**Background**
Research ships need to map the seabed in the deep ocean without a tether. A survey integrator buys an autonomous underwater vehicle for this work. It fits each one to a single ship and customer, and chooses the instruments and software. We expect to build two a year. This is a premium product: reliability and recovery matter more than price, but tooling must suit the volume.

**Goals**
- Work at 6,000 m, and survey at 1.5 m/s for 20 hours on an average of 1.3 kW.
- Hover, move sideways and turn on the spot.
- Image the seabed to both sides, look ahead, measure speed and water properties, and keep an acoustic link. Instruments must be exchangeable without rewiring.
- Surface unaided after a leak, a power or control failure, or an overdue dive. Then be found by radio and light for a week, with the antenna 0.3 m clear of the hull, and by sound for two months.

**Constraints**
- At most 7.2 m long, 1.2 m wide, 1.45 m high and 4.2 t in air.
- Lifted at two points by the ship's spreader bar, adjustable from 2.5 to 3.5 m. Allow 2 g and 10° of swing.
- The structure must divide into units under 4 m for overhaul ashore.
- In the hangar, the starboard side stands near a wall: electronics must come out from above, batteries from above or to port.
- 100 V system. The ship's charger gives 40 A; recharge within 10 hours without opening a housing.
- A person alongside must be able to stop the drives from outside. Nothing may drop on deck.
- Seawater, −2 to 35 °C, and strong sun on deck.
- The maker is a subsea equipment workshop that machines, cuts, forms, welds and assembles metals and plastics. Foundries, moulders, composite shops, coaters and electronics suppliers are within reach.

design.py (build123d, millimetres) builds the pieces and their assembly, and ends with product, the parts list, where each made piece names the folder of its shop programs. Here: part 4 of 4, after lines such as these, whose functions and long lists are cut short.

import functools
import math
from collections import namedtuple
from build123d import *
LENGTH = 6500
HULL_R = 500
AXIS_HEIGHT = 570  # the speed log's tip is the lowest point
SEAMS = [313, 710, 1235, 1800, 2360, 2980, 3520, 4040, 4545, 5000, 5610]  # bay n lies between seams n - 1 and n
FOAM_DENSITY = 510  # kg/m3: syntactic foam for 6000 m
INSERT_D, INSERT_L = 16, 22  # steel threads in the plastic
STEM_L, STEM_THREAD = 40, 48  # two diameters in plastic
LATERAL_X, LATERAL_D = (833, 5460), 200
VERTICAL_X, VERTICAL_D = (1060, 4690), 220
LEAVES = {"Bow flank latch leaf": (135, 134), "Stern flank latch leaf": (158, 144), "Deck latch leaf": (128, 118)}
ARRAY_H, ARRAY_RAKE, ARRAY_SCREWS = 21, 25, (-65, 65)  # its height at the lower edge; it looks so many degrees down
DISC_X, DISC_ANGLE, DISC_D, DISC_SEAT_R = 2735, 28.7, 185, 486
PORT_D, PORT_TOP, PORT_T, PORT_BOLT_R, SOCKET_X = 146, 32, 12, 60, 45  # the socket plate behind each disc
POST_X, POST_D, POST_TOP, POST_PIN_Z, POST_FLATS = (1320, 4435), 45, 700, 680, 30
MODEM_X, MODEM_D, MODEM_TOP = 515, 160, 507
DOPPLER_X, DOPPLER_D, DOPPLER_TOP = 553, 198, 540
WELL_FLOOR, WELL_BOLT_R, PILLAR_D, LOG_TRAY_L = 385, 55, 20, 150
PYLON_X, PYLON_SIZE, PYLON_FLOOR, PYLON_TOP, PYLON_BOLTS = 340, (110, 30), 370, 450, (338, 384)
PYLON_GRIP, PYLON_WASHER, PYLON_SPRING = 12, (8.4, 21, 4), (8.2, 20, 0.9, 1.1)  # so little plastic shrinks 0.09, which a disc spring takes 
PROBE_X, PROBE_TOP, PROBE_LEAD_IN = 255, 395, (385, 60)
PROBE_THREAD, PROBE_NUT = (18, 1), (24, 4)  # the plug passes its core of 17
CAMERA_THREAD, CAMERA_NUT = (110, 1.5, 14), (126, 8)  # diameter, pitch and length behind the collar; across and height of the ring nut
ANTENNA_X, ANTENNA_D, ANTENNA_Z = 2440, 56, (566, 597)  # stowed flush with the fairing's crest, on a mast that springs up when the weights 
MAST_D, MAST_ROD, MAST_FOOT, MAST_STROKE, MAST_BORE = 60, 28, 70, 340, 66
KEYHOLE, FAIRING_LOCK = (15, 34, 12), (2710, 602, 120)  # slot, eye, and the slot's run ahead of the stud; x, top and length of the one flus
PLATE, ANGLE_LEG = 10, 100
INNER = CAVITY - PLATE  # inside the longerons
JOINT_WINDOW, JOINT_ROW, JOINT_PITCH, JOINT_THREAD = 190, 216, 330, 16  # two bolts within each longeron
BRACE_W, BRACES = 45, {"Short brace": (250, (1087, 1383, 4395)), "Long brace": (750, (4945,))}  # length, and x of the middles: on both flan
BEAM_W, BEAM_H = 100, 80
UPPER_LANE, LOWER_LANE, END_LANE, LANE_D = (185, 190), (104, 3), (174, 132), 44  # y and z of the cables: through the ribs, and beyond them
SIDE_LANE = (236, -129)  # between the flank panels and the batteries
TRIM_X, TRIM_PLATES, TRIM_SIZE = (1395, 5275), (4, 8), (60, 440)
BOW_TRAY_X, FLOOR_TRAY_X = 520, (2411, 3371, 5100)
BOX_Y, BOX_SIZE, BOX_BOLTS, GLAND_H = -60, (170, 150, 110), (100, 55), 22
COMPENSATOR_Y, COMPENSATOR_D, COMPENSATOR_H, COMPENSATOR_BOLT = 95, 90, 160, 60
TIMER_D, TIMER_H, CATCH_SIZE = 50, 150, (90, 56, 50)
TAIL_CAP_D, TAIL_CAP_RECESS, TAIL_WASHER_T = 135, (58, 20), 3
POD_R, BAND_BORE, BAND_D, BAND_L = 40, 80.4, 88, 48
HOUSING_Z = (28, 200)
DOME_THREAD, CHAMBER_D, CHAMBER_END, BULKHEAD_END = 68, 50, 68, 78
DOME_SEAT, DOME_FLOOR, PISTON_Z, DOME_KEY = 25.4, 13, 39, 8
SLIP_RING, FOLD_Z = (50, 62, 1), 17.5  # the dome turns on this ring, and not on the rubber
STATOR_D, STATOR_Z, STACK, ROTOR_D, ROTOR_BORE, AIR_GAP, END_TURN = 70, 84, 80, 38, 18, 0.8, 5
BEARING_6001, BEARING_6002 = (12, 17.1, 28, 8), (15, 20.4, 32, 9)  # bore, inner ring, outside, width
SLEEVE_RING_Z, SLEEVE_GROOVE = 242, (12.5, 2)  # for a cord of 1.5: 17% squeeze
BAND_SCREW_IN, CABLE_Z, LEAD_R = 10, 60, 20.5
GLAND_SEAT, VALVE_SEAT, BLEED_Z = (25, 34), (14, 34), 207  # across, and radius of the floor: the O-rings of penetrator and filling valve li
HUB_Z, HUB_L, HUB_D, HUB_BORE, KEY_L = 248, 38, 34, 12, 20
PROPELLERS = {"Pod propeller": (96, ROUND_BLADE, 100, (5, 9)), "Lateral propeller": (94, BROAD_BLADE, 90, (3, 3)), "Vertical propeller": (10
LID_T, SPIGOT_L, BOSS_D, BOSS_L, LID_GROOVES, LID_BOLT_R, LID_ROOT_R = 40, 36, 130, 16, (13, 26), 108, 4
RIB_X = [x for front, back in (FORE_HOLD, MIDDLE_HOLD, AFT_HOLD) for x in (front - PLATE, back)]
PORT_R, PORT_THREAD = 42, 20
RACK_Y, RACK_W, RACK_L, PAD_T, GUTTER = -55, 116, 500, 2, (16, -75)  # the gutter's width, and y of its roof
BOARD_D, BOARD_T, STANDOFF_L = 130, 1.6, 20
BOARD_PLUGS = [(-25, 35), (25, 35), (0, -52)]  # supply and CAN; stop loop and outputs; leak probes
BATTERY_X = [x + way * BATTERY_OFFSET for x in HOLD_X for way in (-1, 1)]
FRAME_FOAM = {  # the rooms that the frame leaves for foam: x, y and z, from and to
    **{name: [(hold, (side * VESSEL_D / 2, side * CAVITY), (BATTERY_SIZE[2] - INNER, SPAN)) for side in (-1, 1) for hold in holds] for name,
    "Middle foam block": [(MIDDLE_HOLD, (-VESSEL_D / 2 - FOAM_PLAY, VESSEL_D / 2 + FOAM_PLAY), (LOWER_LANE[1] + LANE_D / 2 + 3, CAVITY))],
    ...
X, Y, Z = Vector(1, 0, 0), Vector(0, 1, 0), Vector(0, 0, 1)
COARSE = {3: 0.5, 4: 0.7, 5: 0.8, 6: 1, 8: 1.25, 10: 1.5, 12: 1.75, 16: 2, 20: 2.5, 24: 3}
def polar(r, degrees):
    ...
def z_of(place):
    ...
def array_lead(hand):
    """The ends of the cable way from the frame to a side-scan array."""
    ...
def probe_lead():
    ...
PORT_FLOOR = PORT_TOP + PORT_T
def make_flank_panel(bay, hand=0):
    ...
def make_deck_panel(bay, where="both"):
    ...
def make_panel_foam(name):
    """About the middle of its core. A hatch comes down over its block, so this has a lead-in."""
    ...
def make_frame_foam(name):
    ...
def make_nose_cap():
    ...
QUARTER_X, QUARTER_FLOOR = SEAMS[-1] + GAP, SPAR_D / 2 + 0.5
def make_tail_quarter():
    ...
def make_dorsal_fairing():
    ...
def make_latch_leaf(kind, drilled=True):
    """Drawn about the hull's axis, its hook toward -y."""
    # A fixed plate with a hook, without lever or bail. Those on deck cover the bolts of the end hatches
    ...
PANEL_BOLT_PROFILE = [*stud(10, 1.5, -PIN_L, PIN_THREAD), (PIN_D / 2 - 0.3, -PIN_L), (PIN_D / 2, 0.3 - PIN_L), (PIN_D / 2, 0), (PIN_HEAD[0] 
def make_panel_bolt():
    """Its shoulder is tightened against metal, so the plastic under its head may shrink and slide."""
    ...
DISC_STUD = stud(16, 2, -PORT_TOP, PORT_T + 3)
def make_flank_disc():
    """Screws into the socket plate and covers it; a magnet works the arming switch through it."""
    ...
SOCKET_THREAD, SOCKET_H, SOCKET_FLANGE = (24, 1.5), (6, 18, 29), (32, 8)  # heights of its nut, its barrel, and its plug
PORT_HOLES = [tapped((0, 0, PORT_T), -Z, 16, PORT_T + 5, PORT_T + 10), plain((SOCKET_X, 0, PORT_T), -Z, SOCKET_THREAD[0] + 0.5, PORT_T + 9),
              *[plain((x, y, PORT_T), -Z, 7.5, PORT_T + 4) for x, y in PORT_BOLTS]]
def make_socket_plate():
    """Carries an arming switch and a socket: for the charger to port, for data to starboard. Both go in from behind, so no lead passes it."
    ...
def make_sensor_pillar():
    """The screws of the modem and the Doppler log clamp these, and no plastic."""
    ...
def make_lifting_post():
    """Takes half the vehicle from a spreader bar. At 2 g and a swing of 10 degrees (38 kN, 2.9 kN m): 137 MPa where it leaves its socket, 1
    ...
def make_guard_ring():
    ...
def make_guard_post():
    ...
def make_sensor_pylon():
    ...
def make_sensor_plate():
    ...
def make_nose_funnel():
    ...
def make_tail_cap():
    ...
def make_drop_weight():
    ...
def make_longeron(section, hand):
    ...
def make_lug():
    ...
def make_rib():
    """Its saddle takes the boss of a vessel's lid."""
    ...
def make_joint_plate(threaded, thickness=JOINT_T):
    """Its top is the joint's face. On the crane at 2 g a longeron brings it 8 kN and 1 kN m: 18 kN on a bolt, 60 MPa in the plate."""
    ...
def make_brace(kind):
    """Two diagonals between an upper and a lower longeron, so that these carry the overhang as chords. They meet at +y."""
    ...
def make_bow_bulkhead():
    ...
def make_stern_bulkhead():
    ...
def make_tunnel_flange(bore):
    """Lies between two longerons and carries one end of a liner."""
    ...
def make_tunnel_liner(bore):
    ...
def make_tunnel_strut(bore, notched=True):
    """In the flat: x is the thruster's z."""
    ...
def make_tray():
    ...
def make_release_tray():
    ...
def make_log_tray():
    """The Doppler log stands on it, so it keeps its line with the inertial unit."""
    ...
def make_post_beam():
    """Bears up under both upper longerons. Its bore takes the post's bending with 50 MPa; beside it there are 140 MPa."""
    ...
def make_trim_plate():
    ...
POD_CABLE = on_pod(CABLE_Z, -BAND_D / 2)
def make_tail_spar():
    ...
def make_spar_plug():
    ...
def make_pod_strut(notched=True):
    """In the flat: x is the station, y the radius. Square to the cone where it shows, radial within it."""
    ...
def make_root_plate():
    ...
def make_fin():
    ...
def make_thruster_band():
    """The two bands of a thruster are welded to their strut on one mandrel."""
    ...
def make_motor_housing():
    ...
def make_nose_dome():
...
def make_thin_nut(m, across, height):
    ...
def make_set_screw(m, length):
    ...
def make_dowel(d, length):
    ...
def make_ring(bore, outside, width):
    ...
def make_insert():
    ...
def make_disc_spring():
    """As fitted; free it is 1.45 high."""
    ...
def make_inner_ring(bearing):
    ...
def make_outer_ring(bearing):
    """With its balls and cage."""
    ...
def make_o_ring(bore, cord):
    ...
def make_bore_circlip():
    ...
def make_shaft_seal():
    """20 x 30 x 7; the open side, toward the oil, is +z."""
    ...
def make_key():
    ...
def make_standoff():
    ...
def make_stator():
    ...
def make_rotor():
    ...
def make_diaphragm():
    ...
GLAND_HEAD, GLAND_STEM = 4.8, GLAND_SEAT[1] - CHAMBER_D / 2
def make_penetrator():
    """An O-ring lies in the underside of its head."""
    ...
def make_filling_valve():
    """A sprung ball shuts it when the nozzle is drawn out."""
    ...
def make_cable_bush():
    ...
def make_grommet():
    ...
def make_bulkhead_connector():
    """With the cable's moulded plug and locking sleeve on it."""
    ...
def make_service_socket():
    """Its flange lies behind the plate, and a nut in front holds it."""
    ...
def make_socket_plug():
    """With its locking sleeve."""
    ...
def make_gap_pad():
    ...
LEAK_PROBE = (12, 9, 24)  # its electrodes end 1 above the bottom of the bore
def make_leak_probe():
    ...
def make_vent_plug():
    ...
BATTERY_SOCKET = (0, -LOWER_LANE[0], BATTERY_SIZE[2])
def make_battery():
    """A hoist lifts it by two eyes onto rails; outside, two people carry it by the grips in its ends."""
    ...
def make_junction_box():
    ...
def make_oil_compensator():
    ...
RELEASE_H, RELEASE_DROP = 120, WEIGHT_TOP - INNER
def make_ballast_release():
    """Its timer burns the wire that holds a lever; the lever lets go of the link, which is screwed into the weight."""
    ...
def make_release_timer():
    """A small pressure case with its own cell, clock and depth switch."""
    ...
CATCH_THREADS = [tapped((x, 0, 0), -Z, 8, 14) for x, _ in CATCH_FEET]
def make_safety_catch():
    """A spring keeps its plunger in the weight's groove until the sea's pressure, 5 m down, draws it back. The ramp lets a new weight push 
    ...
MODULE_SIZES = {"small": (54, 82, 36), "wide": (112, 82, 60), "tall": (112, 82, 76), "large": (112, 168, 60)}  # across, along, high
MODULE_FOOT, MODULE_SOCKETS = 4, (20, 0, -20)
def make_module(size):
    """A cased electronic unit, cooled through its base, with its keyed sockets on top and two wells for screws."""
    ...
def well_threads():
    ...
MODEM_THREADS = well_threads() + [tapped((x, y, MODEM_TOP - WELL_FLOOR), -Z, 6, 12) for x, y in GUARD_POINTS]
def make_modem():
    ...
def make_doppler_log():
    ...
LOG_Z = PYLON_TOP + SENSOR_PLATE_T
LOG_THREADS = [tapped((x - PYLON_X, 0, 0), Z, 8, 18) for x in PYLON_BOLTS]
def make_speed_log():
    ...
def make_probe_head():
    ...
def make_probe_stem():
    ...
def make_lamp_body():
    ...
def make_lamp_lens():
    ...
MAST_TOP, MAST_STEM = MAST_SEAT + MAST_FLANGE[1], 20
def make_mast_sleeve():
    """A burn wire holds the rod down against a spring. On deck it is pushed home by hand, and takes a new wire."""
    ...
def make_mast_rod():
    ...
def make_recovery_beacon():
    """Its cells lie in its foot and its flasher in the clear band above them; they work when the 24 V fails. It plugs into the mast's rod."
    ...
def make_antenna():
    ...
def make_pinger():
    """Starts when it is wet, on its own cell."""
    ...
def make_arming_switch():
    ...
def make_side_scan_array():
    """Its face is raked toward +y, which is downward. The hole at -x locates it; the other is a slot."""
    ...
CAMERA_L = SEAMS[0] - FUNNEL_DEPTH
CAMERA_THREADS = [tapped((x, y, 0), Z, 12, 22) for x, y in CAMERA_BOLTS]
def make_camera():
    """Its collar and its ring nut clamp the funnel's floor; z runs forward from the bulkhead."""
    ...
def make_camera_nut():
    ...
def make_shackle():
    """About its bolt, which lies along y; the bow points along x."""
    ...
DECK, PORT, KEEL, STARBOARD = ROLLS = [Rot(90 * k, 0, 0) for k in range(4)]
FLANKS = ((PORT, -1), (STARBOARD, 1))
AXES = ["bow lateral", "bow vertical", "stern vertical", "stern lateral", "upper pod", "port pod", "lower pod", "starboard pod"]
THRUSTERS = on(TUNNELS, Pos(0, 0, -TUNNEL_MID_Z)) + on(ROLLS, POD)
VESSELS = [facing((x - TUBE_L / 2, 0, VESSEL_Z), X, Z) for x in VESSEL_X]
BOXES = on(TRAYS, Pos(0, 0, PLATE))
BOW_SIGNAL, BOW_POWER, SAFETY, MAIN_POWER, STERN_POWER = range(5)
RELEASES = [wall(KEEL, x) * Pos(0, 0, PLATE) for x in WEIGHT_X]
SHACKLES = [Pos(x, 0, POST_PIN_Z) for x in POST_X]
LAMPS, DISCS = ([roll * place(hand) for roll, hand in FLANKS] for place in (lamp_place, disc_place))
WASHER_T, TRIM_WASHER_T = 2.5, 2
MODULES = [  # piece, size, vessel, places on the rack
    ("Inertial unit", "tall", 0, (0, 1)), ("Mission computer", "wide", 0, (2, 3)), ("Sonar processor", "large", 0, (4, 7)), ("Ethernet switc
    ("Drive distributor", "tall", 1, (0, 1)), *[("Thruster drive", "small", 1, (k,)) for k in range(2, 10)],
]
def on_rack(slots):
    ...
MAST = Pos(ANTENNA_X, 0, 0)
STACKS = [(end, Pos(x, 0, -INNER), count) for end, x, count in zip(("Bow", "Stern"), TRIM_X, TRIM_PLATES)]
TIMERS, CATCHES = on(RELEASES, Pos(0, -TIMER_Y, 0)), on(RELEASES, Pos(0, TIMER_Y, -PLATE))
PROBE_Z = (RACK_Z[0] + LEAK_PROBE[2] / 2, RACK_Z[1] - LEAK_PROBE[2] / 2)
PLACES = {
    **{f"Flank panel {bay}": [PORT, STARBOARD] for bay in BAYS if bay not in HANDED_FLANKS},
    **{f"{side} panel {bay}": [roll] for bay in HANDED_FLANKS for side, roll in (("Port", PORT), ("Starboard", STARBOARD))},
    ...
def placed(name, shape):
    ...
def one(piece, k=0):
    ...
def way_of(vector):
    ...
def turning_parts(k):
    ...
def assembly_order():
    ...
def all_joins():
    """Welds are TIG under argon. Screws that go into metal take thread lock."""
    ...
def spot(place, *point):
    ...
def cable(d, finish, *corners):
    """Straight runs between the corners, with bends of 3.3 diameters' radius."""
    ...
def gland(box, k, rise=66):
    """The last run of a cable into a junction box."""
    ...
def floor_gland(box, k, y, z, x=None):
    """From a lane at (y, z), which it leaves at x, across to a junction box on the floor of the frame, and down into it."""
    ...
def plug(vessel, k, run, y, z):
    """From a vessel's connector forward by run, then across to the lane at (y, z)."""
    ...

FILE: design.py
def from_stem(place, depth, past):
    return [spot(place, 0, 0, -depth), spot(place, 0, 0, -past)]


# Every lead ends in a keyed wet-mate plug; those of thrusters, sensors, lamps, arrays, switches and mast are 15.5 across and pass their ways
POWER, SIGNAL, MOTOR, HOSE = "orange rubber", "black rubber", "blue rubber", "clear"
HOSE_GLAND = 10


def hull_cables():
    (top_y, top), (low_y, low), (end_y, high) = UPPER_LANE, LOWER_LANE, END_LANE
    clear_x, slack_x = BOW_TRAY_X + 170, BOW_TRAY_X - 150  # behind the bow's boxes, and ahead of them
    past = [x + way for x, way in zip(RIB_X, (-15, PLATE + 15) * 3)]  # where a cable has left a rib behind
    runs = [(8, HOSE, spot(box, 0, COMPENSATOR_Y, COMPENSATOR_H), spot(box, 0, COMPENSATOR_Y, COMPENSATOR_H + 30), *gland(k, HOSE_GLAND, COMPENSATOR_H + 30 - BOX_SIZE[2] - GLAND_H)) for k, box in enumerate(BOXES)]
    for x, (dy, dz), k in zip(BATTERY_X, ((-7, 7), (7, 7), (-7, -7), (7, -7), (-7, 7), (7, -7)), (1, 5, 0, 4, 2, 7)):
        start = Vector(x, 0, -INNER) + Vector(BATTERY_SOCKET)
        runs.append((12, POWER, start, (x, dy - low_y, low + dz), *floor_gland(MAIN_POWER, k, dy - low_y, low + dz, past[3 if x < past[3] else 4])))
    feed = plug(1, 4, 0, 0, 0)[0]
    runs += [
        (18, POWER, feed, *floor_gland(MAIN_POWER, 9, feed.Y, feed.Z)[1:]),
        (8, POWER, *plug(0, 3, 35, -top_y, top - 9), *floor_gland(MAIN_POWER, 3, -top_y, top - 9, gland(MAIN_POWER, 3)[1].X - 60)),
        (14, MOTOR, *plug(1, 3, 60, -top_y, top + 5), (past[0], -top_y, top + 5), (POST_X[0] + BEAM_W, -end_y, high + 12), (clear_x, -end_y, high + 12), (clear_x, -20, high + 12), *gland(BOW_POWER, 3, 86)),
        *[(14, MOTOR, *plug(1, port, run, top_y + dy, top + dz), (past[5], top_y + dy, top + dz), (POST_X[1] - BEAM_W, end_y + dy, high + dz), *floor_gland(STERN_POWER, k, end_y + dy, high + dz))
          for port, run, dy, dz, k in ((0, 55, 0, -9, 8), (1, 80, 8, 5, 9), (2, 105, -8, 5, 4))],
        *[(10, SIGNAL, *plug(0, port, run, low_y + dy, low + 6), *floor_gland(SAFETY, k, low_y + dy, low + 6)) for port, run, dy, k in ((5, 45, 6, 8), (4, 70, -6, 9))],
        (10, SIGNAL, *plug(1, 5, 50, low_y, low + 6), *floor_gland(SAFETY, 7, low_y, low + 6)),
        *[(10, SIGNAL, *plug(0, port, run, end_y - 5, high + dz), (clear_x, end_y - 5, high + dz), (clear_x, y, high + dz), *gland(BOW_SIGNAL, k, 106 - y)) for port, run, dz, y, k in ((2, 85, 12, 10, 7), (0, 60, -12, 30, 11))],
        (6, SIGNAL, (ANTENNA_X, 0, MAST_FOOT), (ANTENNA_X, 0, MAST_FOOT - 35), *floor_gland(SAFETY, 1, 0, MAST_FOOT - 35)[1:]),  # antenna, and the mast's burn wire
        (6, SIGNAL, *floor_gland(SAFETY, 0, low_y, low - 12)[::-1], *floor_gland(MAIN_POWER, 6, low_y, low - 12, past[3])),  # the contactors' controls, and the insulation monitor
        (8, SIGNAL, *plug(0, 1, 30, top_y, top), *floor_gland(SAFETY, 4, top_y, top, past[1] + 15)),
        *[(6, SIGNAL, spot(place, 0, -12, TIMER_H), spot(place, 0, -12, INNER + low - 8), (place.position.X, low_y, low - 8), *floor_gland(SAFETY, k, low_y, low - 8)) for place, k in zip(TIMERS, (5, 11))],
        *[(6, SIGNAL, spot(timer, 0, 12, TIMER_H), spot(timer, 0, 12, TIMER_H + 30), spot(release, 0, 0, TIMER_H + 30), spot(release, 0, 0, RELEASE_H)) for timer, release in zip(TIMERS, RELEASES)],
        (6, SIGNAL, (SEAMS[0], 0, 0), (400, 0, 0), *gland(BOW_SIGNAL, 8)),
        (6, SIGNAL, (MODEM_X, 0, WELL_FLOOR), (MODEM_X, 0, 180), *gland(BOW_SIGNAL, 9, 100)),
        (6, SIGNAL, (DOPPLER_X, 0, -WELL_FLOOR), (DOPPLER_X, 0, -190), *gland(BOW_SIGNAL, 2)),
        (5, SIGNAL, (sum(PYLON_BOLTS) / 2, 0, -LOG_Z), (sum(PYLON_BOLTS) / 2, 0, -190), *gland(BOW_SIGNAL, 0)),
    ]
    inside, outside = (spot(KEEL, *p) for p in probe_lead())
    runs.append((4, SIGNAL, (PROBE_X, 0, -PROBE_TOP), outside, inside + (inside - outside) * 0.2, (420, -30, -160), *gland(BOW_SIGNAL, 1, 86)))
    for k, (roll, hand) in enumerate(FLANKS):
        lamp = from_stem(LAMPS[k], STEM_L, 215)
        slack = [(slack_x, hand * y, z) for y, z in ((160, lamp[1].Z), (160, 140), (100, 140), (100, lamp[1].Z))]  # it is plugged in while its panel hangs 300 off
        runs.append((5, SIGNAL, *lamp, *slack, (lamp[1].X, 20 + 30 * k, lamp[1].Z), *gland(BOW_SIGNAL, 5 - k, 86 - 30 * k)))
        inside, outside = (spot(roll, *p) for p in array_lead(hand))
        runs.append((5, SIGNAL, outside, inside, (inside.X, hand * 205, inside.Z), (clear_x, hand * 205, inside.Z), (clear_x, 20 + 30 * k, inside.Z), *gland(BOW_SIGNAL, (6, 3)[k], 86 - 30 * k)))
    side_y, side_z = SIDE_LANE
    for k, x, d, finish, box, socket in ((0, SOCKET_X, 14, POWER, MAIN_POWER, 8), (1, SOCKET_X, 8, SIGNAL, SAFETY, 6), (0, -SOCKET_X, 4, SIGNAL, SAFETY, 3), (1, -SOCKET_X, 4, SIGNAL, SAFETY, 2)):
        y, leave = FLANKS[k][1] * side_y, past[3] + 25 if box == MAIN_POWER else past[2] - 20
        runs.append((d, finish, spot(DISCS[k], x, 0, -PORT_FLOOR - SOCKET_FLANGE[1] * (x > 0)), (DISC_X + x, y, side_z), (leave, y, side_z), *floor_gland(box, socket, 0.8 * y, -30, leave)))
    feeds = [spot(place, 0, -GLAND_SEAT[1] - GLAND_HEAD, CABLE_Z) for place in THRUSTERS]
    runs += [
        (9, MOTOR, feeds[0], (clear_x - 20, 0, 0), *gland(BOW_POWER, 11)),
        (9, MOTOR, feeds[1], (feeds[1].X, -end_y, 0), (feeds[1].X, -end_y, high - 15), (clear_x, -end_y, high - 15), (clear_x, -40, high - 15), *gland(BOW_POWER, 7)),
        (9, MOTOR, feeds[2], (feeds[2].X, -end_y, 0), *floor_gland(STERN_POWER, 0, -end_y, 0)),
        (9, MOTOR, feeds[3], (feeds[3].X - 170, 0, 0), *floor_gland(STERN_POWER, 11, 0, 0)[1:]),
    ]
    turn = QUARTER_X - 30  # between the stern bulkhead and the last tunnel
    for roll, k in zip(ROLLS, (7, 3, 6, 5)):
        mouth, inner, tip = spot(roll, POD_CABLE[0], 0, POD_CABLE[1] + 4), spot(roll, POD_CABLE[0], 0, 12), gland(STERN_POWER, k)[1]
        lane = spot(roll, turn, 6, 15)
        runs.append((9, MOTOR, mouth, inner, lane, (turn, lane.Y, high + lane.Z), (LATERAL_X[1] - 150, lane.Y, high + lane.Z), (tip.X, tip.Y, high + lane.Z), tip))
    runs += [(2.5, "red plastic", spot(place, 0, -CHAMBER_D / 2 - 4, CABLE_Z), spot(place, 0, -LEAD_R, CABLE_Z), spot(place, 0, -LEAD_R, STATOR_Z - END_TURN + 1)) for place in THRUSTERS]
    return [cable(*run) for run in runs]


INERTIAL, COMPUTER, SONAR, SWITCH, CONVERTER, DISTRIBUTOR, *DRIVES = range(len(MODULES))
RACK_WIRING = [  # for each vessel: diameter, and (module, socket) or ("port", n) or ("board", n) at each end
    [(5, ("port", 3), (CONVERTER, 0)),  # 100 V, 2 x 1.5 mm2
     *[(4, (CONVERTER, 1), end) for end in ((INERTIAL, 0), (COMPUTER, 0), (SONAR, 0), (SWITCH, 0), ("board", 0), ("port", 5))], *[(4, (CONVERTER, 2), ("port", n)) for n in (0, 1, 2)],  # 24 V, 2 x 1 mm2
     (3, (COMPUTER, 1), ("board", 0)), (3, (COMPUTER, 1), ("port", 5)),  # CAN
     (4, (INERTIAL, 1), (COMPUTER, 2)), (4, (COMPUTER, 2), ("port", 1)), (4, (COMPUTER, 2), (SWITCH, 1)), (4, (SONAR, 1), (SWITCH, 1)), (4, (SWITCH, 2), ("port", 4)), *[(4, (SONAR, 2), ("port", n)) for n in (0, 2)],  # data
     (3, ("board", 1), ("port", 5))],  # hold lines
    [*[(7, ("port", 4), (DISTRIBUTOR, 0))] * 2,  # 100 V, two cores of 16 mm2
     *[(6, (DISTRIBUTOR, 1), (k, 0)) for k in DRIVES],  # 2 x 2.5 mm2, each on a breaker of 25 A
     *[(7, (k, 1), ("port", n)) for k, n in zip(DRIVES, (3, 3, 0, 0, 1, 1, 2, 2))],  # 3 x 1.5 mm2 and Hall cores
     *[(3, (k, 2), (k + 2, 2)) for k in DRIVES[:-2]], (3, (DRIVES[0], 2), (DRIVES[1], 2)), (3, (DRIVES[-1], 2), ("board", 0)), (3, (DRIVES[-2], 2), ("port", 5)),  # CAN
     (4, ("port", 5), ("board", 0)), (3, ("port", 5), ("board", 1)), (3, ("board", 1), (DISTRIBUTOR, 2))],  # 24 V, stop loop and the main contactor's control, precharge
]


def rack_cables():
    lane, cables, top = 58, [], GUIDE_END + STANDOFF_L + BOARD_T

    def lead(unit, k, aside):
        if unit == "port":
            x, y = PORTS[k][0] + aside, PORTS[k][1]
            return [(x, y, PORT_THREAD - LID_T - BOSS_L), (x, y, RACK_Z[0] + 10), (x, lane, RACK_Z[0] + 50)]
        if unit == "board":
            x, y = BOARD_PLUGS[k]
            return [(x, y, top), (x, y, top + 26), (x, 72, top + 26), (x, 72, RACK_Z[1] - 10)]
        socket = spot(on_rack(MODULES[unit][3]), aside, MODULE_SOCKETS[k], MODULE_SIZES[MODULES[unit][1]][2] + 8)
        return [tuple(socket), (socket.X, lane, socket.Z)]

    gutter, (_, plug_y) = GUTTER[1] - LEAK_PROBE[1] / 2, BOARD_PLUGS[2]
    for vessel, wiring in zip(VESSELS, RACK_WIRING):
        runs = [(d, *lead(*a, aside), *lead(*b, aside)[::-1]) for n, (d, a, b) in enumerate(wiring) for aside in [4 if n % 2 else -4]]
        runs += [(2.5, (0, gutter, PROBE_Z[0] + LEAK_PROBE[2] / 2), (0, gutter, PROBE_Z[1] - LEAK_PROBE[2] / 2)),
                 (2.5, (0, gutter, RACK_Z[1]), (0, gutter, top + 26), (0, plug_y, top + 26), (0, plug_y, top))]  # both leak probes
        cables += [cable(d, "red plastic", *[spot(vessel, *p) for p in corners]) for d, *corners in runs]
    return cables


# ================================================================ what each piece is
def world(point):
    return [round(v, 3) for v in Vector(point) + Z * AXIS_HEIGHT]


def thread(male, d, z0, z1, pitch=None):
    return {"male": male, "d": d, "pitch": pitch or COARSE[d], "from": [0, 0, z0], "to": [0, 0, z1]}


def threads_of(holes):
    return [{"male": False, "d": h.tap, "pitch": h.pitch or COARSE[h.tap], "from": way_of(h.at), "to": way_of(h.at + h.along * h.tap_depth)} for h in holes if h.tap]


def made(name, material, finish, **more):
    return {name: {"folder": name.lower().replace(" ", "_").replace("-", "_"), "material": material, "finish": finish, **more}}


def bought(name, what, material, finish, grams=None, **more):
    return {name: {"bought": what, "material": material, "finish": finish, **({"grams": grams} if grams else {}), **more}}


def fastener(name, what):
    return bought(name, what, STAINLESS, "stainless steel")


def foam(name):
    block = make_frame_foam(name) if name in FRAME_FOAM else make_panel_foam(name)
    size = " x ".join(f"{round(v, 1):g}" for v in block.bounding_box().size)
    return bought(name, f"syntactic buoyancy block for 6000 m, {FOAM_DENSITY} kg/m3, cut to {size}", "glass microspheres in epoxy", "#e8e2d0 plastic", round(block.volume / 1e6 * FOAM_DENSITY))


TITANIUM, STAINLESS, ALUMINIUM, YELLOW, BLACK = "titanium grade 2", "stainless steel 316", "aluminium 6061-T6", "#e3bd14 paint", "black plastic"

def all_pieces():
    skin = [name for name in PLACES if " panel " in name] + ["Nose cap", "Tail quarter", "Dorsal fairing"]
    frame = [name for name in PLACES if "longeron" in name] + ["Rib", "Joint plate", "Tapped joint plate", "Bow bulkhead", "Stern bulkhead", "Lateral flange", "Vertical flange", "Tray", "Release tray", "Log tray", "Lug", "Tail spar", "Spar plug", "Root plate", *BRACES]
    motor = "frameless brushless motor 70 x 80, 4 N m, 100 V, 9 A, Hall sensors as encoder"
    beacon = "GPS and Iridium antenna with recovery beacon and LED flasher, 24 V, with its own lithium cells for 10 days, protection, thermistor and depth switch, 6000 m"
    mast = f"telescopic antenna mast: spring actuator, stroke {MAST_STROKE}, 40 N when out, with burn-wire latch 24 V and coiled lead, 6000 m"
    entries = [
        *[made(name, "PP", "#e3bd14 plastic") for name in skin],
        *[foam(name) for name in PLACES if "oam block" in name],
        *[made(name, TITANIUM, "titanium") for name in frame],
        *[made(f"{kind} {piece}", TITANIUM, "black paint") for kind in ("Lateral", "Vertical") for piece in ("liner", "strut")],
        *[made(name, TITANIUM, "titanium") for name in ("Vessel tube", "Rack lid", "Blind lid", "Sensor pillar")],
        made("Socket plate", TITANIUM, "titanium", threads=threads_of(PORT_HOLES)),
        made("Panel bolt", STAINLESS, "blackened steel", threads=[thread(True, 10, PANEL_BOLT_PROFILE[3][1], PANEL_BOLT_PROFILE[0][1])]),
        made("Post beam", TITANIUM, "titanium"), made("Lifting post", TITANIUM, "titanium"), made("Seal sleeve", STAINLESS, "chrome"),
        made("Pod strut", TITANIUM, YELLOW), made("Thruster band", TITANIUM, YELLOW),
        made("Fin", "phenolic laminate", YELLOW),
        *[made(name, STAINLESS, "stainless steel") for name in (*LEAVES, *PROPELLERS, "Nose funnel", "Guard ring", "Sensor plate", "Sensor pylon", "Propeller shaft", "Trim plate")],
        made("Flank disc", STAINLESS, "stainless steel", threads=[thread(True, 16, DISC_STUD[3][1], DISC_STUD[0][1])]),
        made("Guard post", STAINLESS, "black paint"), made("Tail cap", "acetal (POM)", BLACK), made("Drop weight", "mild steel S235", YELLOW),
        made("Motor housing", TITANIUM, "stainless steel", threads=[thread(True, DOME_THREAD, HOUSING_Z[0], POD_R - 3, 1.5)]),
        made("Nose dome", TITANIUM, "stainless steel", threads=[thread(False, DOME_THREAD, POD_R, DOME_SEAT + 3, 1.5)]),
        made("End bell", TITANIUM, "stainless steel"), made("Compensator piston", "acetal (POM)", "white plastic"), made("Compensator spring", STAINLESS, "stainless steel"),
        made("Rack", ALUMINIUM, "aluminium"), made("Rack ring", ALUMINIUM, "aluminium"), made("Guide disc", "acetal (POM)", "white plastic"), made("Safety board", "FR4", "green"),
        bought("Threaded insert", "threaded insert for plastics, M10 inside, M16 outside, 22 long, A4", STAINLESS, "stainless steel", 18, threads=[thread(True, INSERT_D, 0, -INSERT_L), thread(False, 10, 0, -INSERT_L)]),
        bought("Shackle bolt", "shackle bolt M12 x 70, 17-4PH, for 3.2 t", "stainless steel 17-4PH", "stainless steel", 78, threads=[thread(True, 12, -52, -70)]),
        *[fastener(name, what) for name, what in {
            "End bolt": "ISO4762 M10x30", "Lid screw": "ISO10642 M6x50", "Joint bolt": "ISO4762 M16x35", "Mounting bolt": "ISO4762 M12x25",
            "Joint dowel": "ISO2338 12x35", "Post screw, thread lock": "ISO4762 M6x30", "Mast screw": "ISO7380 M6x25", "Pinger screw": "ISO4762 M8x16", "Battery screw": "ISO4762 M10x25", "Well screw": "ISO4762 M10x160", "Pylon screw": "ISO4762 M8x120", "Tray screw": "ISO4762 M8x16", "Catch screw": "ISO4762 M8x20", "Strut bolt, thread lock": "ISO4762 M8x20",
            "Shackle nut": "ISO7040 M12", "Fin bolt": "ISO4017 M8x35", "Fin nut": "ISO7040 M8", "Latch screw": "ISO7380 M6x25", "Socket plate screw": "ISO7380 M6x25", "Guard screw": "ISO10642 M5x16",
            "Front band screw": "ISO10642 M5x12", "Rear band screw": "ISO10642 M5x16", "Bell screw": "ISO10642 M4x12", "Oil plug": "ISO4026 M6x10", "Rack screw, thread lock": "ISO4762 M6x16", "Rack end screw, thread lock": "ISO10642 M6x20", "Module screw, thread lock": "ISO4762 M4x10", "Board screw": "ISO4762 M4x10"}.items()],
        *[fastener(f"{end} trim screw", f"ISO4762 M10x{(count + 1) * PLATE}") for end, _, count in STACKS], fastener("Trim washer", "ISO7089 M10"),
        bought("Well washer", "large washer DIN 9021 M10, A4", STAINLESS, "stainless steel", 12), bought("Array screw", "ISO4762 M5x30", STAINLESS, "blackened steel"),
        bought("Pylon washer", "thick washer DIN 7349 M8, A4", STAINLESS, "stainless steel", 9), bought("Disc spring", "disc spring DIN 2093 20 x 8.2 x 0.9, free height 1.45, 1 kN as fitted", STAINLESS, "stainless steel", 1.9),
        bought("Tail cap washer", "large washer DIN 9021 M12, A4", STAINLESS, "blackened steel", 22), bought("Tail cap screw", "ISO4762 M12x40", STAINLESS, "blackened steel"),
        bought("Propeller nut", "self-locking dome nut DIN 986 M10, nylon insert, A4", STAINLESS, "stainless steel", 20, threads=[thread(False, 10, 0, 13)]),  # tightened to 10 N m
        bought("Probe nut", "thin nut M18 x 1, 24 across flats, A4", STAINLESS, "stainless steel", 8, threads=[thread(False, PROBE_THREAD[0], 0, PROBE_NUT[1], PROBE_THREAD[1])]),
        bought("Socket nut", "thin nut M24 x 1.5, 30 across flats", TITANIUM, "titanium", 9, threads=[thread(False, SOCKET_THREAD[0], 0, SOCKET_H[0], SOCKET_THREAD[1])]),
        bought("Fairing screw, thread lock", f"ISO10642 M10x{FAIRING_LOCK[2]}", STAINLESS, YELLOW), bought("Slip ring", "shim ring DIN 988 50 x 62 x 1, A4", STAINLESS, "stainless steel", 8.4),
        bought("Grommet", "split push-in rubber grommet 36 x 44 x 15, EPDM", "rubber EPDM", "black rubber", 11),
        bought("Cable bush", "split flanged cable bush 9 x 16, NBR", "rubber NBR", "black rubber", 2),
        bought("Standoff", "hexagon standoff M4 x 20, male-female", "brass", "brass", 7, threads=[thread(True, 4, 0, -6), thread(False, 4, STANDOFF_L, STANDOFF_L - 10)]),
        *[{f"{kind} bearing {ring}": {"bought": what}} for kind, what in (("Front", "BEARING 6001"), ("Thrust", "BEARING 6002")) for ring in ("inner", "outer")],
        bought("Bell O-ring", "ORING 66x2.5", "rubber NBR", "black rubber"), bought("Lid O-ring", "ORING 164x5", "rubber NBR", "black rubber"),
        bought("Sleeve O-ring", "ORING 12.5x1.5", "rubber NBR", "black rubber"),
        bought("Bore circlip", "bore circlip DIN 472 32 x 1.2, groove 33.7 x 1.3", "spring steel", "blackened spring steel", 2.3, flexible=True),
        bought("Shaft seal", "rotary shaft seal 20 x 30 x 7, type A, FKM", "rubber FKM", "black rubber", 6),
        bought("Key", "parallel key DIN6885 A 4 x 4 x 20, A4", STAINLESS, "stainless steel", 2.4),
        bought("Stator", motor, "laminated silicon steel", "copper", 1500), bought("Rotor", motor, "steel with sleeved neodymium magnets", "nickel", 530),
        bought("Diaphragm", "rolling diaphragm, bore 50, piston 41, NBR", "rubber NBR", "black rubber", 9),
        bought("Cable penetrator", "potted cable penetrator M14 x 1.5 with O-ring; its lead of 3 x 1.5 mm2 and 5 signal cores ends in a keyed wet-mate plug", TITANIUM, "titanium", 12, threads=[thread(True, 14, 0, -GLAND_STEM, 1.5)]),
        bought("Filling valve", "oil filling valve M8 x 1 with ball check and O-ring", STAINLESS, "stainless steel", 6, threads=[thread(True, 8, 0, -GLAND_STEM, 1)]),
        *[bought(f"{kind} connector", f"wet-mate bulkhead connector M20 with keyed plug, {contacts}, 700 bar", TITANIUM, "black rubber", 220, threads=[thread(True, 20, 0, -PORT_THREAD)]) for kind, contacts in (
            ("Power", "2 contacts, 600 V 100 A"), ("Motor", "16 contacts, 300 V 10 A, 25 A for 10 s"), ("Signal", "13 contacts with Ethernet pairs, 300 V 5 A"))],
        *[bought(name, f"wet-mate rear-mount socket M24 x 1.5, keyed, {contacts}, 700 bar", TITANIUM, "black rubber", 80, threads=[thread(True, SOCKET_THREAD[0], -2, SOCKET_H[1], SOCKET_THREAD[1])])
          for name, contacts in (("Charge socket", "2 contacts 600 V 50 A and 4 for signals"), ("Data socket", "8 contacts for Ethernet"))],
        *[bought(name, f"{what} with locking sleeve, 700 bar", "neoprene, acetal", finish, 20, threads=[thread(False, SOCKET_THREAD[0], SOCKET_H[0] + 1, SOCKET_H[1], SOCKET_THREAD[1])])
          for name, what, finish in (("Run plug", "wet-mate shorting plug", "red plastic"), ("Blanking plug", "wet-mate dummy plug", BLACK))],
        bought("Gap pad", "thermal gap pad 3 W/m K, 2.5 thick and squeezed to 2, self-adhesive, with a slip film outside", "silicone", "grey rubber", 150),
        bought("Leak probe", "leak probe with two electrodes, 3.3 V", "epoxy", BLACK, 4),
        bought("Vacuum plug", "vacuum port plug M20 with O-ring, 700 bar", TITANIUM, "titanium", 42, threads=[thread(True, 20, 0, -PORT_THREAD)]),
        bought("Battery pack", "pressure-balanced subsea lithium-polymer battery 100 V 50 Ah, 5000 Wh, oil-filled, with two M10 threads for lifting eyes, 30 A fuse, contactor, protection and thermistor", "cells in oil, polymer box", "dark grey plastic", 38000),
        bought("Junction box", "oil-filled subsea junction box, 12 wet-mate sockets, fuse holders, 6000 m", "acetal, oil", BLACK, 3900),
        bought("Main power box", "oil-filled subsea distribution box, 12 wet-mate sockets, fuses of 80, 50 and 5 A, solid-state contactors 200 V 100 A and 10 A, insulation monitor, 6000 m", "acetal, oil", BLACK, 4400),
        bought("Oil compensator", "spring-loaded oil compensator 0.5 l, 0.3 bar", "nylon, oil", "white plastic", 1300),
        bought("Ballast release", "burn-wire ballast release 24 V, 100 kg, 6000 m", TITANIUM, "titanium", 1400, threads=[thread(True, 16, -RELEASE_DROP, -RELEASE_DROP - 24)]),
        bought("Release timer", "emergency release timer with its own 24 V lithium cell, protection, thermistor and depth switch, 6000 m", TITANIUM, "titanium", 900),
        bought("Safety catch", "hydrostatic safety catch, sprung plunger, draws back at 0.5 bar, 100 kg, 6000 m", TITANIUM, "titanium", 710, threads=threads_of(CATCH_THREADS)),
        *[bought(name, what, "aluminium case", finish, grams) for name, what, finish, grams in (
            ("Sonar processor", "sonar processor with 2 TB store, 24 V 45 W", "dark grey paint", 1500), ("Mission computer", "fanless computer with CAN and Ethernet, 24 V 25 W", "dark grey paint", 800),
            ("Ethernet switch", "Ethernet switch, 24 V 5 W", "blue paint", 200), ("Converter", "DC converter 100 V to 24 V, 300 W, with fused outputs", "aluminium", 350),
            ("Drive distributor", "distribution module 200 V 100 A with precharge and eight electronic breakers of 25 A, reset by a 24 V line", BLACK, 900), ("Inertial unit", "fibre-optic inertial unit, 24 V 7 W", "orange paint", 900),
            ("Thruster drive", "brushless servo drive 100 V 25 A peak, Hall inputs, CAN", "blue paint", 250))],
        bought("Acoustic modem", "acoustic modem and positioning transducer, 24 V, 6000 m", "polyurethane on titanium", BLACK, 5200, threads=threads_of(MODEM_THREADS)),
        bought("Doppler log", "Doppler velocity log 300 kHz with altimeter, 24 V, 6000 m", "polyurethane on titanium", BLACK, 11000, threads=threads_of(well_threads())),
        bought("Speed log", "electromagnetic speed log blade, 24 V, 6000 m", "epoxy", BLACK, 260, threads=threads_of(LOG_THREADS)),
        bought("Probe head", "conductivity, temperature and depth probe, 24 V, 6000 m", "acetal", BLACK, 70),
        bought("Probe stem", "conductivity, temperature and depth probe, 24 V, 6000 m", TITANIUM, "stainless steel", 35, threads=[thread(True, PROBE_THREAD[0], 0, -20, PROBE_THREAD[1])]),
        bought("Camera", "subsea camera for 0.1 lx, with guard and a ring of eight white LEDs of 2.5 W, beam 60 degrees, 24 V, 6000 m", TITANIUM, "black paint", 5500, threads=[*threads_of(CAMERA_THREADS), thread(True, CAMERA_THREAD[0], CAMERA_L - CAMERA_THREAD[2], CAMERA_L, CAMERA_THREAD[1])]),
        bought("Camera nut", "slotted ring nut M110 x 1.5, 126 across, supplied with the camera", TITANIUM, "titanium", 104, threads=[thread(False, CAMERA_THREAD[0], 0, CAMERA_NUT[1], CAMERA_THREAD[1])]),
        bought("Side-scan array", f"side-scan sonar array 600 kHz, face raked {ARRAY_RAKE} degrees, 6000 m", "potted ceramic", BLACK, 500),
        bought("Lamp body", "potted red LED lamp 24 V 3 W, 6000 m", STAINLESS, "stainless steel", 180, threads=[thread(True, 20, 0, -STEM_L)]),
        bought("Lamp lens", "potted red LED lamp 24 V 3 W, 6000 m", "acrylic", "#c00818 plastic", 12),
        bought("Antenna", beacon, "polyurethane", "#e3bd14 plastic", 110), bought("Recovery beacon", beacon, "titanium, acrylic", "clear", 390, threads=[thread(True, 20, 0, -MAST_STEM)]),
        bought("Mast sleeve", mast, "acetal, titanium", BLACK, 1500), bought("Mast rod", mast, TITANIUM, "titanium", 750, threads=[thread(False, 20, MAST_TOP + 2, MAST_TOP - MAST_STEM)]),
        bought("Pinger", "acoustic locator pinger 8.8 kHz with its own lithium cell, protection and water switch, 90 days, 6000 m", TITANIUM, "orange paint", 330),
        bought("Arming switch", "potted latching reed switch 10 x 41, 24 V 0.5 A, 6000 m", "epoxy", BLACK, 5),
        bought("Shackle", "wide D-shackle bow 12 mm, 17-4PH, working load 3.2 t", "stainless steel 17-4PH", "stainless steel", 190),
    ]
    return {name: entry for pair in entries for name, entry in pair.items()}


if __name__ == "__main__":
    assembly = Compound(children=[
        *placed("Nose cap", make_nose_cap()),  # Nose cap
        *placed("Deck panel 1", make_deck_panel(1, "deck")),  # Deck panel 1
        *placed("Keel panel 1", make_deck_panel(1, "keel")),  # Keel panel 1
        *placed("Port panel 1", make_flank_panel(1, -1)),  # Port panel 1
        *placed("Starboard panel 1", make_flank_panel(1, 1)),  # Starboard panel 1
        *placed("Deck and keel panel 2", make_deck_panel(2)),  # Deck and keel panel 2
        *placed("Port panel 2", make_flank_panel(2, -1)),  # Port panel 2
        *placed("Starboard panel 2", make_flank_panel(2, 1)),  # Starboard panel 2
        *placed("Deck panel 3", make_deck_panel(3, "deck")),  # Deck panel 3
        *placed("Keel panel 3", make_deck_panel(3, "keel")),  # Keel panel 3
        *placed("Flank panel 3", make_flank_panel(3)),  # Flank panel 3
        *placed("Deck panel 4", make_deck_panel(4, "deck")),  # Deck panel 4
        *placed("Keel panel 4", make_deck_panel(4, "keel")),  # Keel panel 4
        *placed("Flank panel 4", make_flank_panel(4)),  # Flank panel 4
        *placed("Deck panel 5", make_deck_panel(5, "deck")),  # Deck panel 5
        *placed("Keel panel 5", make_deck_panel(5, "keel")),  # Keel panel 5
        *placed("Port panel 5", make_flank_panel(5, -1)),  # Port panel 5
        *placed("Starboard panel 5", make_flank_panel(5, 1)),  # Starboard panel 5
        *placed("Deck panel 6", make_deck_panel(6, "deck")),  # Deck panel 6
        *placed("Keel panel 6", make_deck_panel(6, "keel")),  # Keel panel 6
        *placed("Flank panel 6", make_flank_panel(6)),  # Flank panel 6
        *placed("Deck panel 7", make_deck_panel(7, "deck")),  # Deck panel 7
        *placed("Keel panel 7", make_deck_panel(7, "keel")),  # Keel panel 7
        *placed("Flank panel 7", make_flank_panel(7)),  # Flank panel 7
        *placed("Deck panel 8", make_deck_panel(8, "deck")),  # Deck panel 8
        *placed("Keel panel 8", make_deck_panel(8, "keel")),  # Keel panel 8
        *placed("Flank panel 8", make_flank_panel(8)),  # Flank panel 8
        *placed("Deck and keel panel 9", make_deck_panel(9)),  # Deck and keel panel 9
        *placed("Flank panel 9", make_flank_panel(9)),  # Flank panel 9
        *placed("Deck and keel panel 10", make_deck_panel(10)),  # Deck and keel panel 10
        *placed("Flank panel 10", make_flank_panel(10)),  # Flank panel 10
        *placed("Foam block 150", make_panel_foam("Foam block 150")),  # Foam block 150
        *placed("Foam block 180", make_panel_foam("Foam block 180")),  # Foam block 180
        *placed("Foam block 240", make_panel_foam("Foam block 240")),  # Foam block 240
        *placed("Foam block 480", make_panel_foam("Foam block 480")),  # Foam block 480
        *placed("Flank foam block 3", make_panel_foam("Flank foam block 3")),  # Flank foam block 3
        *placed("Flank foam block 4", make_panel_foam("Flank foam block 4")),  # Flank foam block 4
        *placed("Flank foam block 5", make_panel_foam("Flank foam block 5")),  # Flank foam block 5
        *placed("Flank foam block 6", make_panel_foam("Flank foam block 6")),  # Flank foam block 6
        *placed("Flank foam block 7", make_panel_foam("Flank foam block 7")),  # Flank foam block 7
        *placed("Flank foam block 8", make_panel_foam("Flank foam block 8")),  # Flank foam block 8
        *placed("Flank foam block 9", make_panel_foam("Flank foam block 9")),  # Flank foam block 9
        *placed("Hatch foam block 3", make_panel_foam("Hatch foam block 3")),  # Hatch foam block 3
        *placed("Hatch foam block 4", make_panel_foam("Hatch foam block 4")),  # Hatch foam block 4
        *placed("Hatch foam block 5", make_panel_foam("Hatch foam block 5")),  # Hatch foam block 5
        *placed("Hatch foam block 6", make_panel_foam("Hatch foam block 6")),  # Hatch foam block 6
        *placed("Hatch foam block 7", make_panel_foam("Hatch foam block 7")),  # Hatch foam block 7
        *placed("Hatch foam block 8", make_panel_foam("Hatch foam block 8")),  # Hatch foam block 8
        *placed("Side foam block", make_frame_foam("Side foam block")),  # Side foam block
        *placed("Short side foam block", make_frame_foam("Short side foam block")),  # Short side foam block
        *placed("Middle foam block", make_frame_foam("Middle foam block")),  # Middle foam block
        *placed("Saddle foam block", make_frame_foam("Saddle foam block")),  # Saddle foam block
        *placed("Bow foam block", make_frame_foam("Bow foam block")),  # Bow foam block
        *placed("Beam foam block", make_frame_foam("Beam foam block")),  # Beam foam block
        *placed("Stern foam block", make_frame_foam("Stern foam block")),  # Stern foam block
        *placed("Tail quarter", make_tail_quarter()),  # Tail quarter
        *placed("Dorsal fairing", make_dorsal_fairing()),  # Dorsal fairing
        *placed("Fin", make_fin()),  # Fin
        *placed("Root plate", make_root_plate()),  # Root plate
        *placed("Tail cap", make_tail_cap()),  # Tail cap
        *placed("Nose funnel", make_nose_funnel()),  # Nose funnel
        *placed("Flank disc", make_flank_disc()),  # Flank disc
        *placed("Socket plate", make_socket_plate()),  # Socket plate
        *placed("Sensor pillar", make_sensor_pillar()),  # Sensor pillar
        *placed("Panel bolt", make_panel_bolt()),  # Panel bolt
        *placed("Lifting post", make_lifting_post()),  # Lifting post
        *placed("Guard ring", make_guard_ring()),  # Guard ring
        *placed("Guard post", make_guard_post()),  # Guard post
        *placed("Sensor pylon", make_sensor_pylon()),  # Sensor pylon
        *placed("Sensor plate", make_sensor_plate()),  # Sensor plate
        *placed("Drop weight", make_drop_weight()),  # Drop weight
        *placed("Bow flank latch leaf", make_latch_leaf("Bow flank latch leaf")),  # Bow flank latch leaf
        *placed("Stern flank latch leaf", make_latch_leaf("Stern flank latch leaf")),  # Stern flank latch leaf
        *placed("Deck latch leaf", make_latch_leaf("Deck latch leaf")),  # Deck latch leaf
        *placed("Bow longeron A", make_longeron("Bow", "A")),  # Bow longeron A
        *placed("Bow longeron B", make_longeron("Bow", "B")),  # Bow longeron B
        *placed("Middle longeron A", make_longeron("Middle", "A")),  # Middle longeron A
        *placed("Middle longeron B", make_longeron("Middle", "B")),  # Middle longeron B
        *placed("Stern longeron A", make_longeron("Stern", "A")),  # Stern longeron A
        *placed("Stern longeron B", make_longeron("Stern", "B")),  # Stern longeron B
        *placed("Joint plate", make_joint_plate(False)),  # Joint plate
        *placed("Tapped joint plate", make_joint_plate(True)),  # Tapped joint plate
        *placed("Short brace", make_brace("Short brace")),  # Short brace
        *placed("Long brace", make_brace("Long brace")),  # Long brace
        *placed("Rib", make_rib()),  # Rib
        *placed("Bow bulkhead", make_bow_bulkhead()),  # Bow bulkhead
        *placed("Stern bulkhead", make_stern_bulkhead()),  # Stern bulkhead
        *placed("Tray", make_tray()),  # Tray
        *placed("Release tray", make_release_tray()),  # Release tray
        *placed("Log tray", make_log_tray()),  # Log tray
        *placed("Lug", make_lug()),  # Lug
        *placed("Post beam", make_post_beam()),  # Post beam
        *placed("Trim plate", make_trim_plate()),  # Trim plate
        *placed("Tail spar", make_tail_spar()),  # Tail spar
        *placed("Spar plug", make_spar_plug()),  # Spar plug
        *placed("Pod strut", make_pod_strut()),  # Pod strut
        *placed("Lateral flange", make_tunnel_flange(LATERAL_D)),  # Lateral flange
        *placed("Lateral liner", make_tunnel_liner(LATERAL_D)),  # Lateral liner
        *placed("Lateral strut", make_tunnel_strut(LATERAL_D)),  # Lateral strut
        *placed("Vertical flange", make_tunnel_flange(VERTICAL_D)),  # Vertical flange
        *placed("Vertical liner", make_tunnel_liner(VERTICAL_D)),  # Vertical liner
        *placed("Vertical strut", make_tunnel_strut(VERTICAL_D)),  # Vertical strut
        *placed("Thruster band", make_thruster_band()),  # Thruster band
        *placed("Motor housing", make_motor_housing()),  # Motor housing
        *placed("Nose dome", make_nose_dome()),  # Nose dome
        *placed("End bell", make_end_bell()),  # End bell
        *placed("Compensator piston", make_compensator_piston()),  # Compensator piston
        *placed("Compensator spring", make_compensator_spring()),  # Compensator spring
        *placed("Propeller shaft", make_propeller_shaft()),  # Propeller shaft
        *placed("Lateral propeller", make_propeller("Lateral propeller")),  # Lateral propeller
        *placed("Vertical propeller", make_propeller("Vertical propeller")),  # Vertical propeller
        *placed("Pod propeller", make_propeller("Pod propeller")),  # Pod propeller
        *placed("Stator", make_stator()),  # Stator
        *placed("Rotor", make_rotor()),  # Rotor
        *placed("Diaphragm", make_diaphragm()),  # Diaphragm
        *placed("Shaft seal", make_shaft_seal()),  # Shaft seal
        *placed("Seal sleeve", make_seal_sleeve()),  # Seal sleeve
        *placed("Sleeve O-ring", make_o_ring(SLEEVE_GROOVE[0], 1.5)),  # Sleeve O-ring
        *placed("Slip ring", make_ring(*SLIP_RING)),  # Slip ring
        *placed("Bore circlip", make_bore_circlip()),  # Bore circlip
        *placed("Key", make_key()),  # Key
        *placed("Cable penetrator", make_penetrator()),  # Cable penetrator
        *placed("Filling valve", make_filling_valve()),  # Filling valve
        *placed("Front bearing inner", make_inner_ring(BEARING_6001)),  # Front bearing inner
        *placed("Front bearing outer", make_outer_ring(BEARING_6001)),  # Front bearing outer
        *placed("Thrust bearing inner", make_inner_ring(BEARING_6002)),  # Thrust bearing inner
        *placed("Thrust bearing outer", make_outer_ring(BEARING_6002)),  # Thrust bearing outer
        *placed("Bell O-ring", make_o_ring(ORING_GROOVE[0], 2.5)),  # Bell O-ring
        *placed("Lid O-ring", make_o_ring(LID_GROOVE[0], LID_CORD)),  # Lid O-ring
        *placed("Vessel tube", make_vessel_tube()),  # Vessel tube
        *placed("Rack", make_rack()),  # Rack
        *placed("Rack ring", make_rack_ring()),  # Rack ring
        *placed("Guide disc", make_guide_disc()),  # Guide disc
        *placed("Gap pad", make_gap_pad()),  # Gap pad
        *placed("Leak probe", make_leak_probe()),  # Leak probe
        *placed("Safety board", make_safety_board()),  # Safety board
        *placed("Power connector", make_bulkhead_connector()),  # Power connector
        *placed("Motor connector", make_bulkhead_connector()),  # Motor connector
        *placed("Signal connector", make_bulkhead_connector()),  # Signal connector
        *placed("Standoff", make_standoff()),  # Standoff
        *placed("Rack lid", make_vessel_lid(True)),  # Rack lid
        *placed("Blind lid", make_vessel_lid(False)),  # Blind lid
        *placed("Vacuum plug", make_vent_plug()),  # Vacuum plug
        *placed("Sonar processor", make_module("large")),  # Sonar processor
        *placed("Mission computer", make_module("wide")),  # Mission computer
        *placed("Ethernet switch", make_module("small")),  # Ethernet switch
        *placed("Converter", make_module("small")),  # Converter
        *placed("Drive distributor", make_module("tall")),  # Drive distributor
        *placed("Inertial unit", make_module("tall")),  # Inertial unit
        *placed("Thruster drive", make_module("small")),  # Thruster drive
        *placed("Battery pack", make_battery()),  # Battery pack
        *placed("Acoustic modem", make_modem()),  # Acoustic modem
        *placed("Junction box", make_junction_box()),  # Junction box
        *placed("Main power box", make_junction_box()),  # Main power box
        *placed("Oil compensator", make_oil_compensator()),  # Oil compensator
        *placed("Ballast release", make_ballast_release()),  # Ballast release
        *placed("Release timer", make_release_timer()),  # Release timer
        *placed("Safety catch", make_safety_catch()),  # Safety catch
        *placed("Doppler log", make_doppler_log()),  # Doppler log
        *placed("Speed log", make_speed_log()),  # Speed log
        *placed("Probe head", make_probe_head()),  # Probe head
        *placed("Probe stem", make_probe_stem()),  # Probe stem
        *placed("Camera", make_camera()),  # Camera
        *placed("Camera nut", make_camera_nut()),  # Camera nut
        *placed("Side-scan array", make_side_scan_array()),  # Side-scan array
        *placed("Lamp body", make_lamp_body()),  # Lamp body
        *placed("Lamp lens", make_lamp_lens()),  # Lamp lens
        *placed("Mast sleeve", make_mast_sleeve()),  # Mast sleeve
        *placed("Mast rod", make_mast_rod()),  # Mast rod
        *placed("Recovery beacon", make_recovery_beacon()),  # Recovery beacon
        *placed("Antenna", make_antenna()),  # Antenna
        *placed("Pinger", make_pinger()),  # Pinger
        *placed("Arming switch", make_arming_switch()),  # Arming switch
        *placed("Charge socket", make_service_socket()),  # Charge socket
        *placed("Data socket", make_service_socket()),  # Data socket
        *placed("Run plug", make_socket_plug()),  # Run plug
        *placed("Blanking plug", make_socket_plug()),  # Blanking plug
        *placed("Shackle", make_shackle()),  # Shackle
        *placed("Threaded insert", make_insert()),  # Threaded insert
        *placed("End bolt", make_cap_screw(10, 30)),  # End bolt
        *placed("Lid screw", make_countersunk_screw(6, 50)),  # Lid screw
        *placed("Fairing screw, thread lock", make_countersunk_screw(10, FAIRING_LOCK[2])),  # Fairing screw, thread lock
        *placed("Joint bolt", make_cap_screw(JOINT_THREAD, 35)),  # Joint bolt
        *placed("Post screw, thread lock", make_cap_screw(6, 30)),  # Post screw, thread lock
        *placed("Pinger screw", make_cap_screw(8, 16)),  # Pinger screw
        *placed("Mast screw", make_button_screw(6, 25)),  # Mast screw
        *placed("Mounting bolt", make_cap_screw(12, 25)),  # Mounting bolt
        *placed("Tail cap screw", make_cap_screw(12, 40)),  # Tail cap screw
        *placed("Battery screw", make_cap_screw(10, 25)),  # Battery screw
        *placed("Bow trim screw", make_cap_screw(10, (TRIM_PLATES[0] + 1) * PLATE)),  # Bow trim screw
        *placed("Stern trim screw", make_cap_screw(10, (TRIM_PLATES[1] + 1) * PLATE)),  # Stern trim screw
        *placed("Well screw", make_cap_screw(10, 160)),  # Well screw
        *placed("Catch screw", make_cap_screw(8, 20)),  # Catch screw
        *placed("Pylon screw", make_cap_screw(8, 120)),  # Pylon screw
        *placed("Array screw", make_cap_screw(5, 30)),  # Array screw
        *placed("Tray screw", make_cap_screw(8, 16)),  # Tray screw
        *placed("Strut bolt, thread lock", make_cap_screw(8, 20)),  # Strut bolt, thread lock
        *placed("Rack screw, thread lock", make_cap_screw(6, 16)),  # Rack screw, thread lock
        *placed("Module screw, thread lock", make_cap_screw(4, 10)),  # Module screw, thread lock
        *placed("Board screw", make_cap_screw(4, 10)),  # Board screw
        *placed("Rack end screw, thread lock", make_countersunk_screw(6, 20)),  # Rack end screw, thread lock
        *placed("Guard screw", make_countersunk_screw(5, 16)),  # Guard screw
        *placed("Front band screw", make_countersunk_screw(5, 12)),  # Front band screw
        *placed("Rear band screw", make_countersunk_screw(5, 16)),  # Rear band screw
        *placed("Bell screw", make_countersunk_screw(4, 12)),  # Bell screw
        *placed("Latch screw", make_button_screw(6, 25)),  # Latch screw
        *placed("Socket plate screw", make_button_screw(6, 25)),  # Socket plate screw
        *placed("Oil plug", make_set_screw(6, 10)),  # Oil plug
        *placed("Joint dowel", make_dowel(12, 35)),  # Joint dowel
        *placed("Shackle bolt", make_hexagon_bolt(12, 70)),  # Shackle bolt
        *placed("Fin bolt", make_hexagon_bolt(8, 35)),  # Fin bolt
        *placed("Shackle nut", make_lock_nut(12)),  # Shackle nut
        *placed("Fin nut", make_lock_nut(8)),  # Fin nut
        *placed("Propeller nut", make_dome_nut()),  # Propeller nut
        *placed("Probe nut", make_thin_nut(PROBE_THREAD[0], *PROBE_NUT)),  # Probe nut
        *placed("Socket nut", make_thin_nut(SOCKET_THREAD[0], 30, SOCKET_H[0])),  # Socket nut
        *placed("Grommet", make_grommet()),  # Grommet
        *placed("Cable bush", make_cable_bush()),  # Cable bush
        *placed("Tail cap washer", make_ring(13, 37, TAIL_WASHER_T)),  # Tail cap washer
        *placed("Well washer", make_ring(10.5, 30, WASHER_T)),  # Well washer
        *placed("Trim washer", make_ring(10.5, 20, TRIM_WASHER_T)),  # Trim washer
        *placed("Pylon washer", make_ring(*PYLON_WASHER)),  # Pylon washer
        *placed("Disc spring", make_disc_spring()),  # Disc spring
    ])

    product = {
        "name": "Klavesin-2R-PM autonomous underwater vehicle",
        "yearly": 2,
        "pieces": all_pieces(),
        "bodies": {"hull": ["Middle longeron A-1"], **{f"{axis} shaft": turning_parts(k) for k, axis in enumerate(AXES)}, "mast": ["Mast rod-1", "Recovery beacon-1", "Antenna-1"],
                   **{f"{end} shackle": [one(piece, k) for piece in ("Shackle", "Shackle bolt", "Shackle nut")] for k, end in enumerate(("bow", "stern"))}},
        "joins": all_joins(),
        "joints": [
            *[{"name": axis, "type": "hinge", "on": "hull", "moves": f"{axis} shaft", "at": world(spot(place, 0, 0, HUB_Z)), "axis": way_of(z_of(place))} for axis, place in zip(AXES, THRUSTERS)],
            {"name": "mast", "type": "slide", "on": "hull", "moves": "mast", "at": world(spot(MAST, 0, 0, MAST_TOP)), "axis": [0, 0, 1], "range": [0, MAST_STROKE], "holds_by": ["Mast sleeve-1", "Mast rod-1"]},
            *[{"name": f"{end} shackle", "type": "hinge", "on": "hull", "moves": f"{end} shackle", "at": world(place.position), "axis": [0, 1, 0], "slack": True} for end, place in zip(("bow", "stern"), SHACKLES)],
        ],
        "stops": [{"joint": "mast", "at": end, "between": ["Mast rod-1", "Mast sleeve-1"]} for end in (0, MAST_STROKE)],
        "drives": [{"joint": axis, "by": [one("Stator", k), one("Rotor", k)], "rated": 4, "peak": 10, "speed": 6 * (2000 if k < 4 else 1800), "brake": False} for k, axis in enumerate(AXES)],
        "balances": True,

        # 100 V, 30 kWh: six packs, each fused at 30 A -> main power box, where every outgoing lead has its fuse; it lies behind one flank panel.
        #   80 A fuse and main contactor -> 16 mm2 -> distributor in vessel 2 -> eight drives, each on an electronic breaker of 25 A (72 A together at rated torque).
        #   5 A fuse and a small contactor -> the converter in vessel 1. 50 A fuse -> the charge socket.
        #   A leak in a vessel opens that vessel's contactor for good, so its lead and pins are dead. The box's monitor opens the main contactor when the insulation to the sea falls under 50 kohm.
        # On and off: the run plug behind the port disc closes the loop that holds the packs' own contactors. With it out nothing is live; the charger (40 A) plugs in there instead.
        #   The data socket behind the starboard disc reaches the Ethernet switch through the safety box.
        # Motors: four trunks of two motors each, one to the bow power box and three to the stern box. Each motor's lead has three phases (9 A, 25 A peak) and five Hall cores.
        # 24 V, 12 A: converter -> inertial unit, computer, sonar processor, switch, through the safety box to the antenna and vessel 2's board (both boards are on CAN with the drives),
        #   and by two trunks to the bow signal box -> camera with its LEDs, modem, Doppler log, speed log, probe, lamps and side-scan arrays.
        # Stop: vessel 2's board holds the main contactor through both arming switches and the safety box (0.24 A at most), so a magnet at either disc cuts the drives and nothing else. A leak or the watchdog opens it too, and so does the computer after the drop that ends a dive.
        # Ascent: vessel 1's board pulses a hold line to each release timer. When the pulses end (leak in either vessel, watchdog, no supply, or the computer's order at 50 m as a dive ends) or the dive's time is up, the timer
        #   burns its release's wire from its own cell. Above 5 m its depth switch is open and the safety catch is in, so no weight falls on deck or from the crane.
        # Recovery: either timer then burns the mast's wire too, and the antenna rises to 0.45 m above the water. Beacon, flasher and pinger have their own cells.
        "cables": hull_cables() + rack_cables(),
        "order": assembly_order(),
        "tolerances": {"together": [["Joint plate", "Tapped joint plate"]]},
        "show": [
            {"move": {axis: 720 for axis in AXES[1:3]}, "seconds": 1.5, "steady": True},
            {"move": {AXES[0]: 720, AXES[3]: -720}, "seconds": 1.5, "steady": True},
            {"move": {**{axis: 1440 for axis in AXES[4:]}, AXES[1]: 1440, AXES[2]: 1440}, "seconds": 3, "steady": True},
        ],
        "spec": {"grams": 3700000, "size": [LENGTH, 2 * HULL_R, None], "depth_m": 6000, "volts": 100, "watts": 1300, "run_hours": 20, "ambient": 35, "use": "vehicle, outdoor, wet", "celsius": [-2, 35],
                 "loads": [{"on": one("Lifting post", k), "newtons": 38000, "way": way_of((0, *polar(1, 80))), "at": world((x, 0, POST_PIN_Z))} for k, x in enumerate(POST_X)]},  # on the crane: 2 g, and a swing of 10 degrees
    }
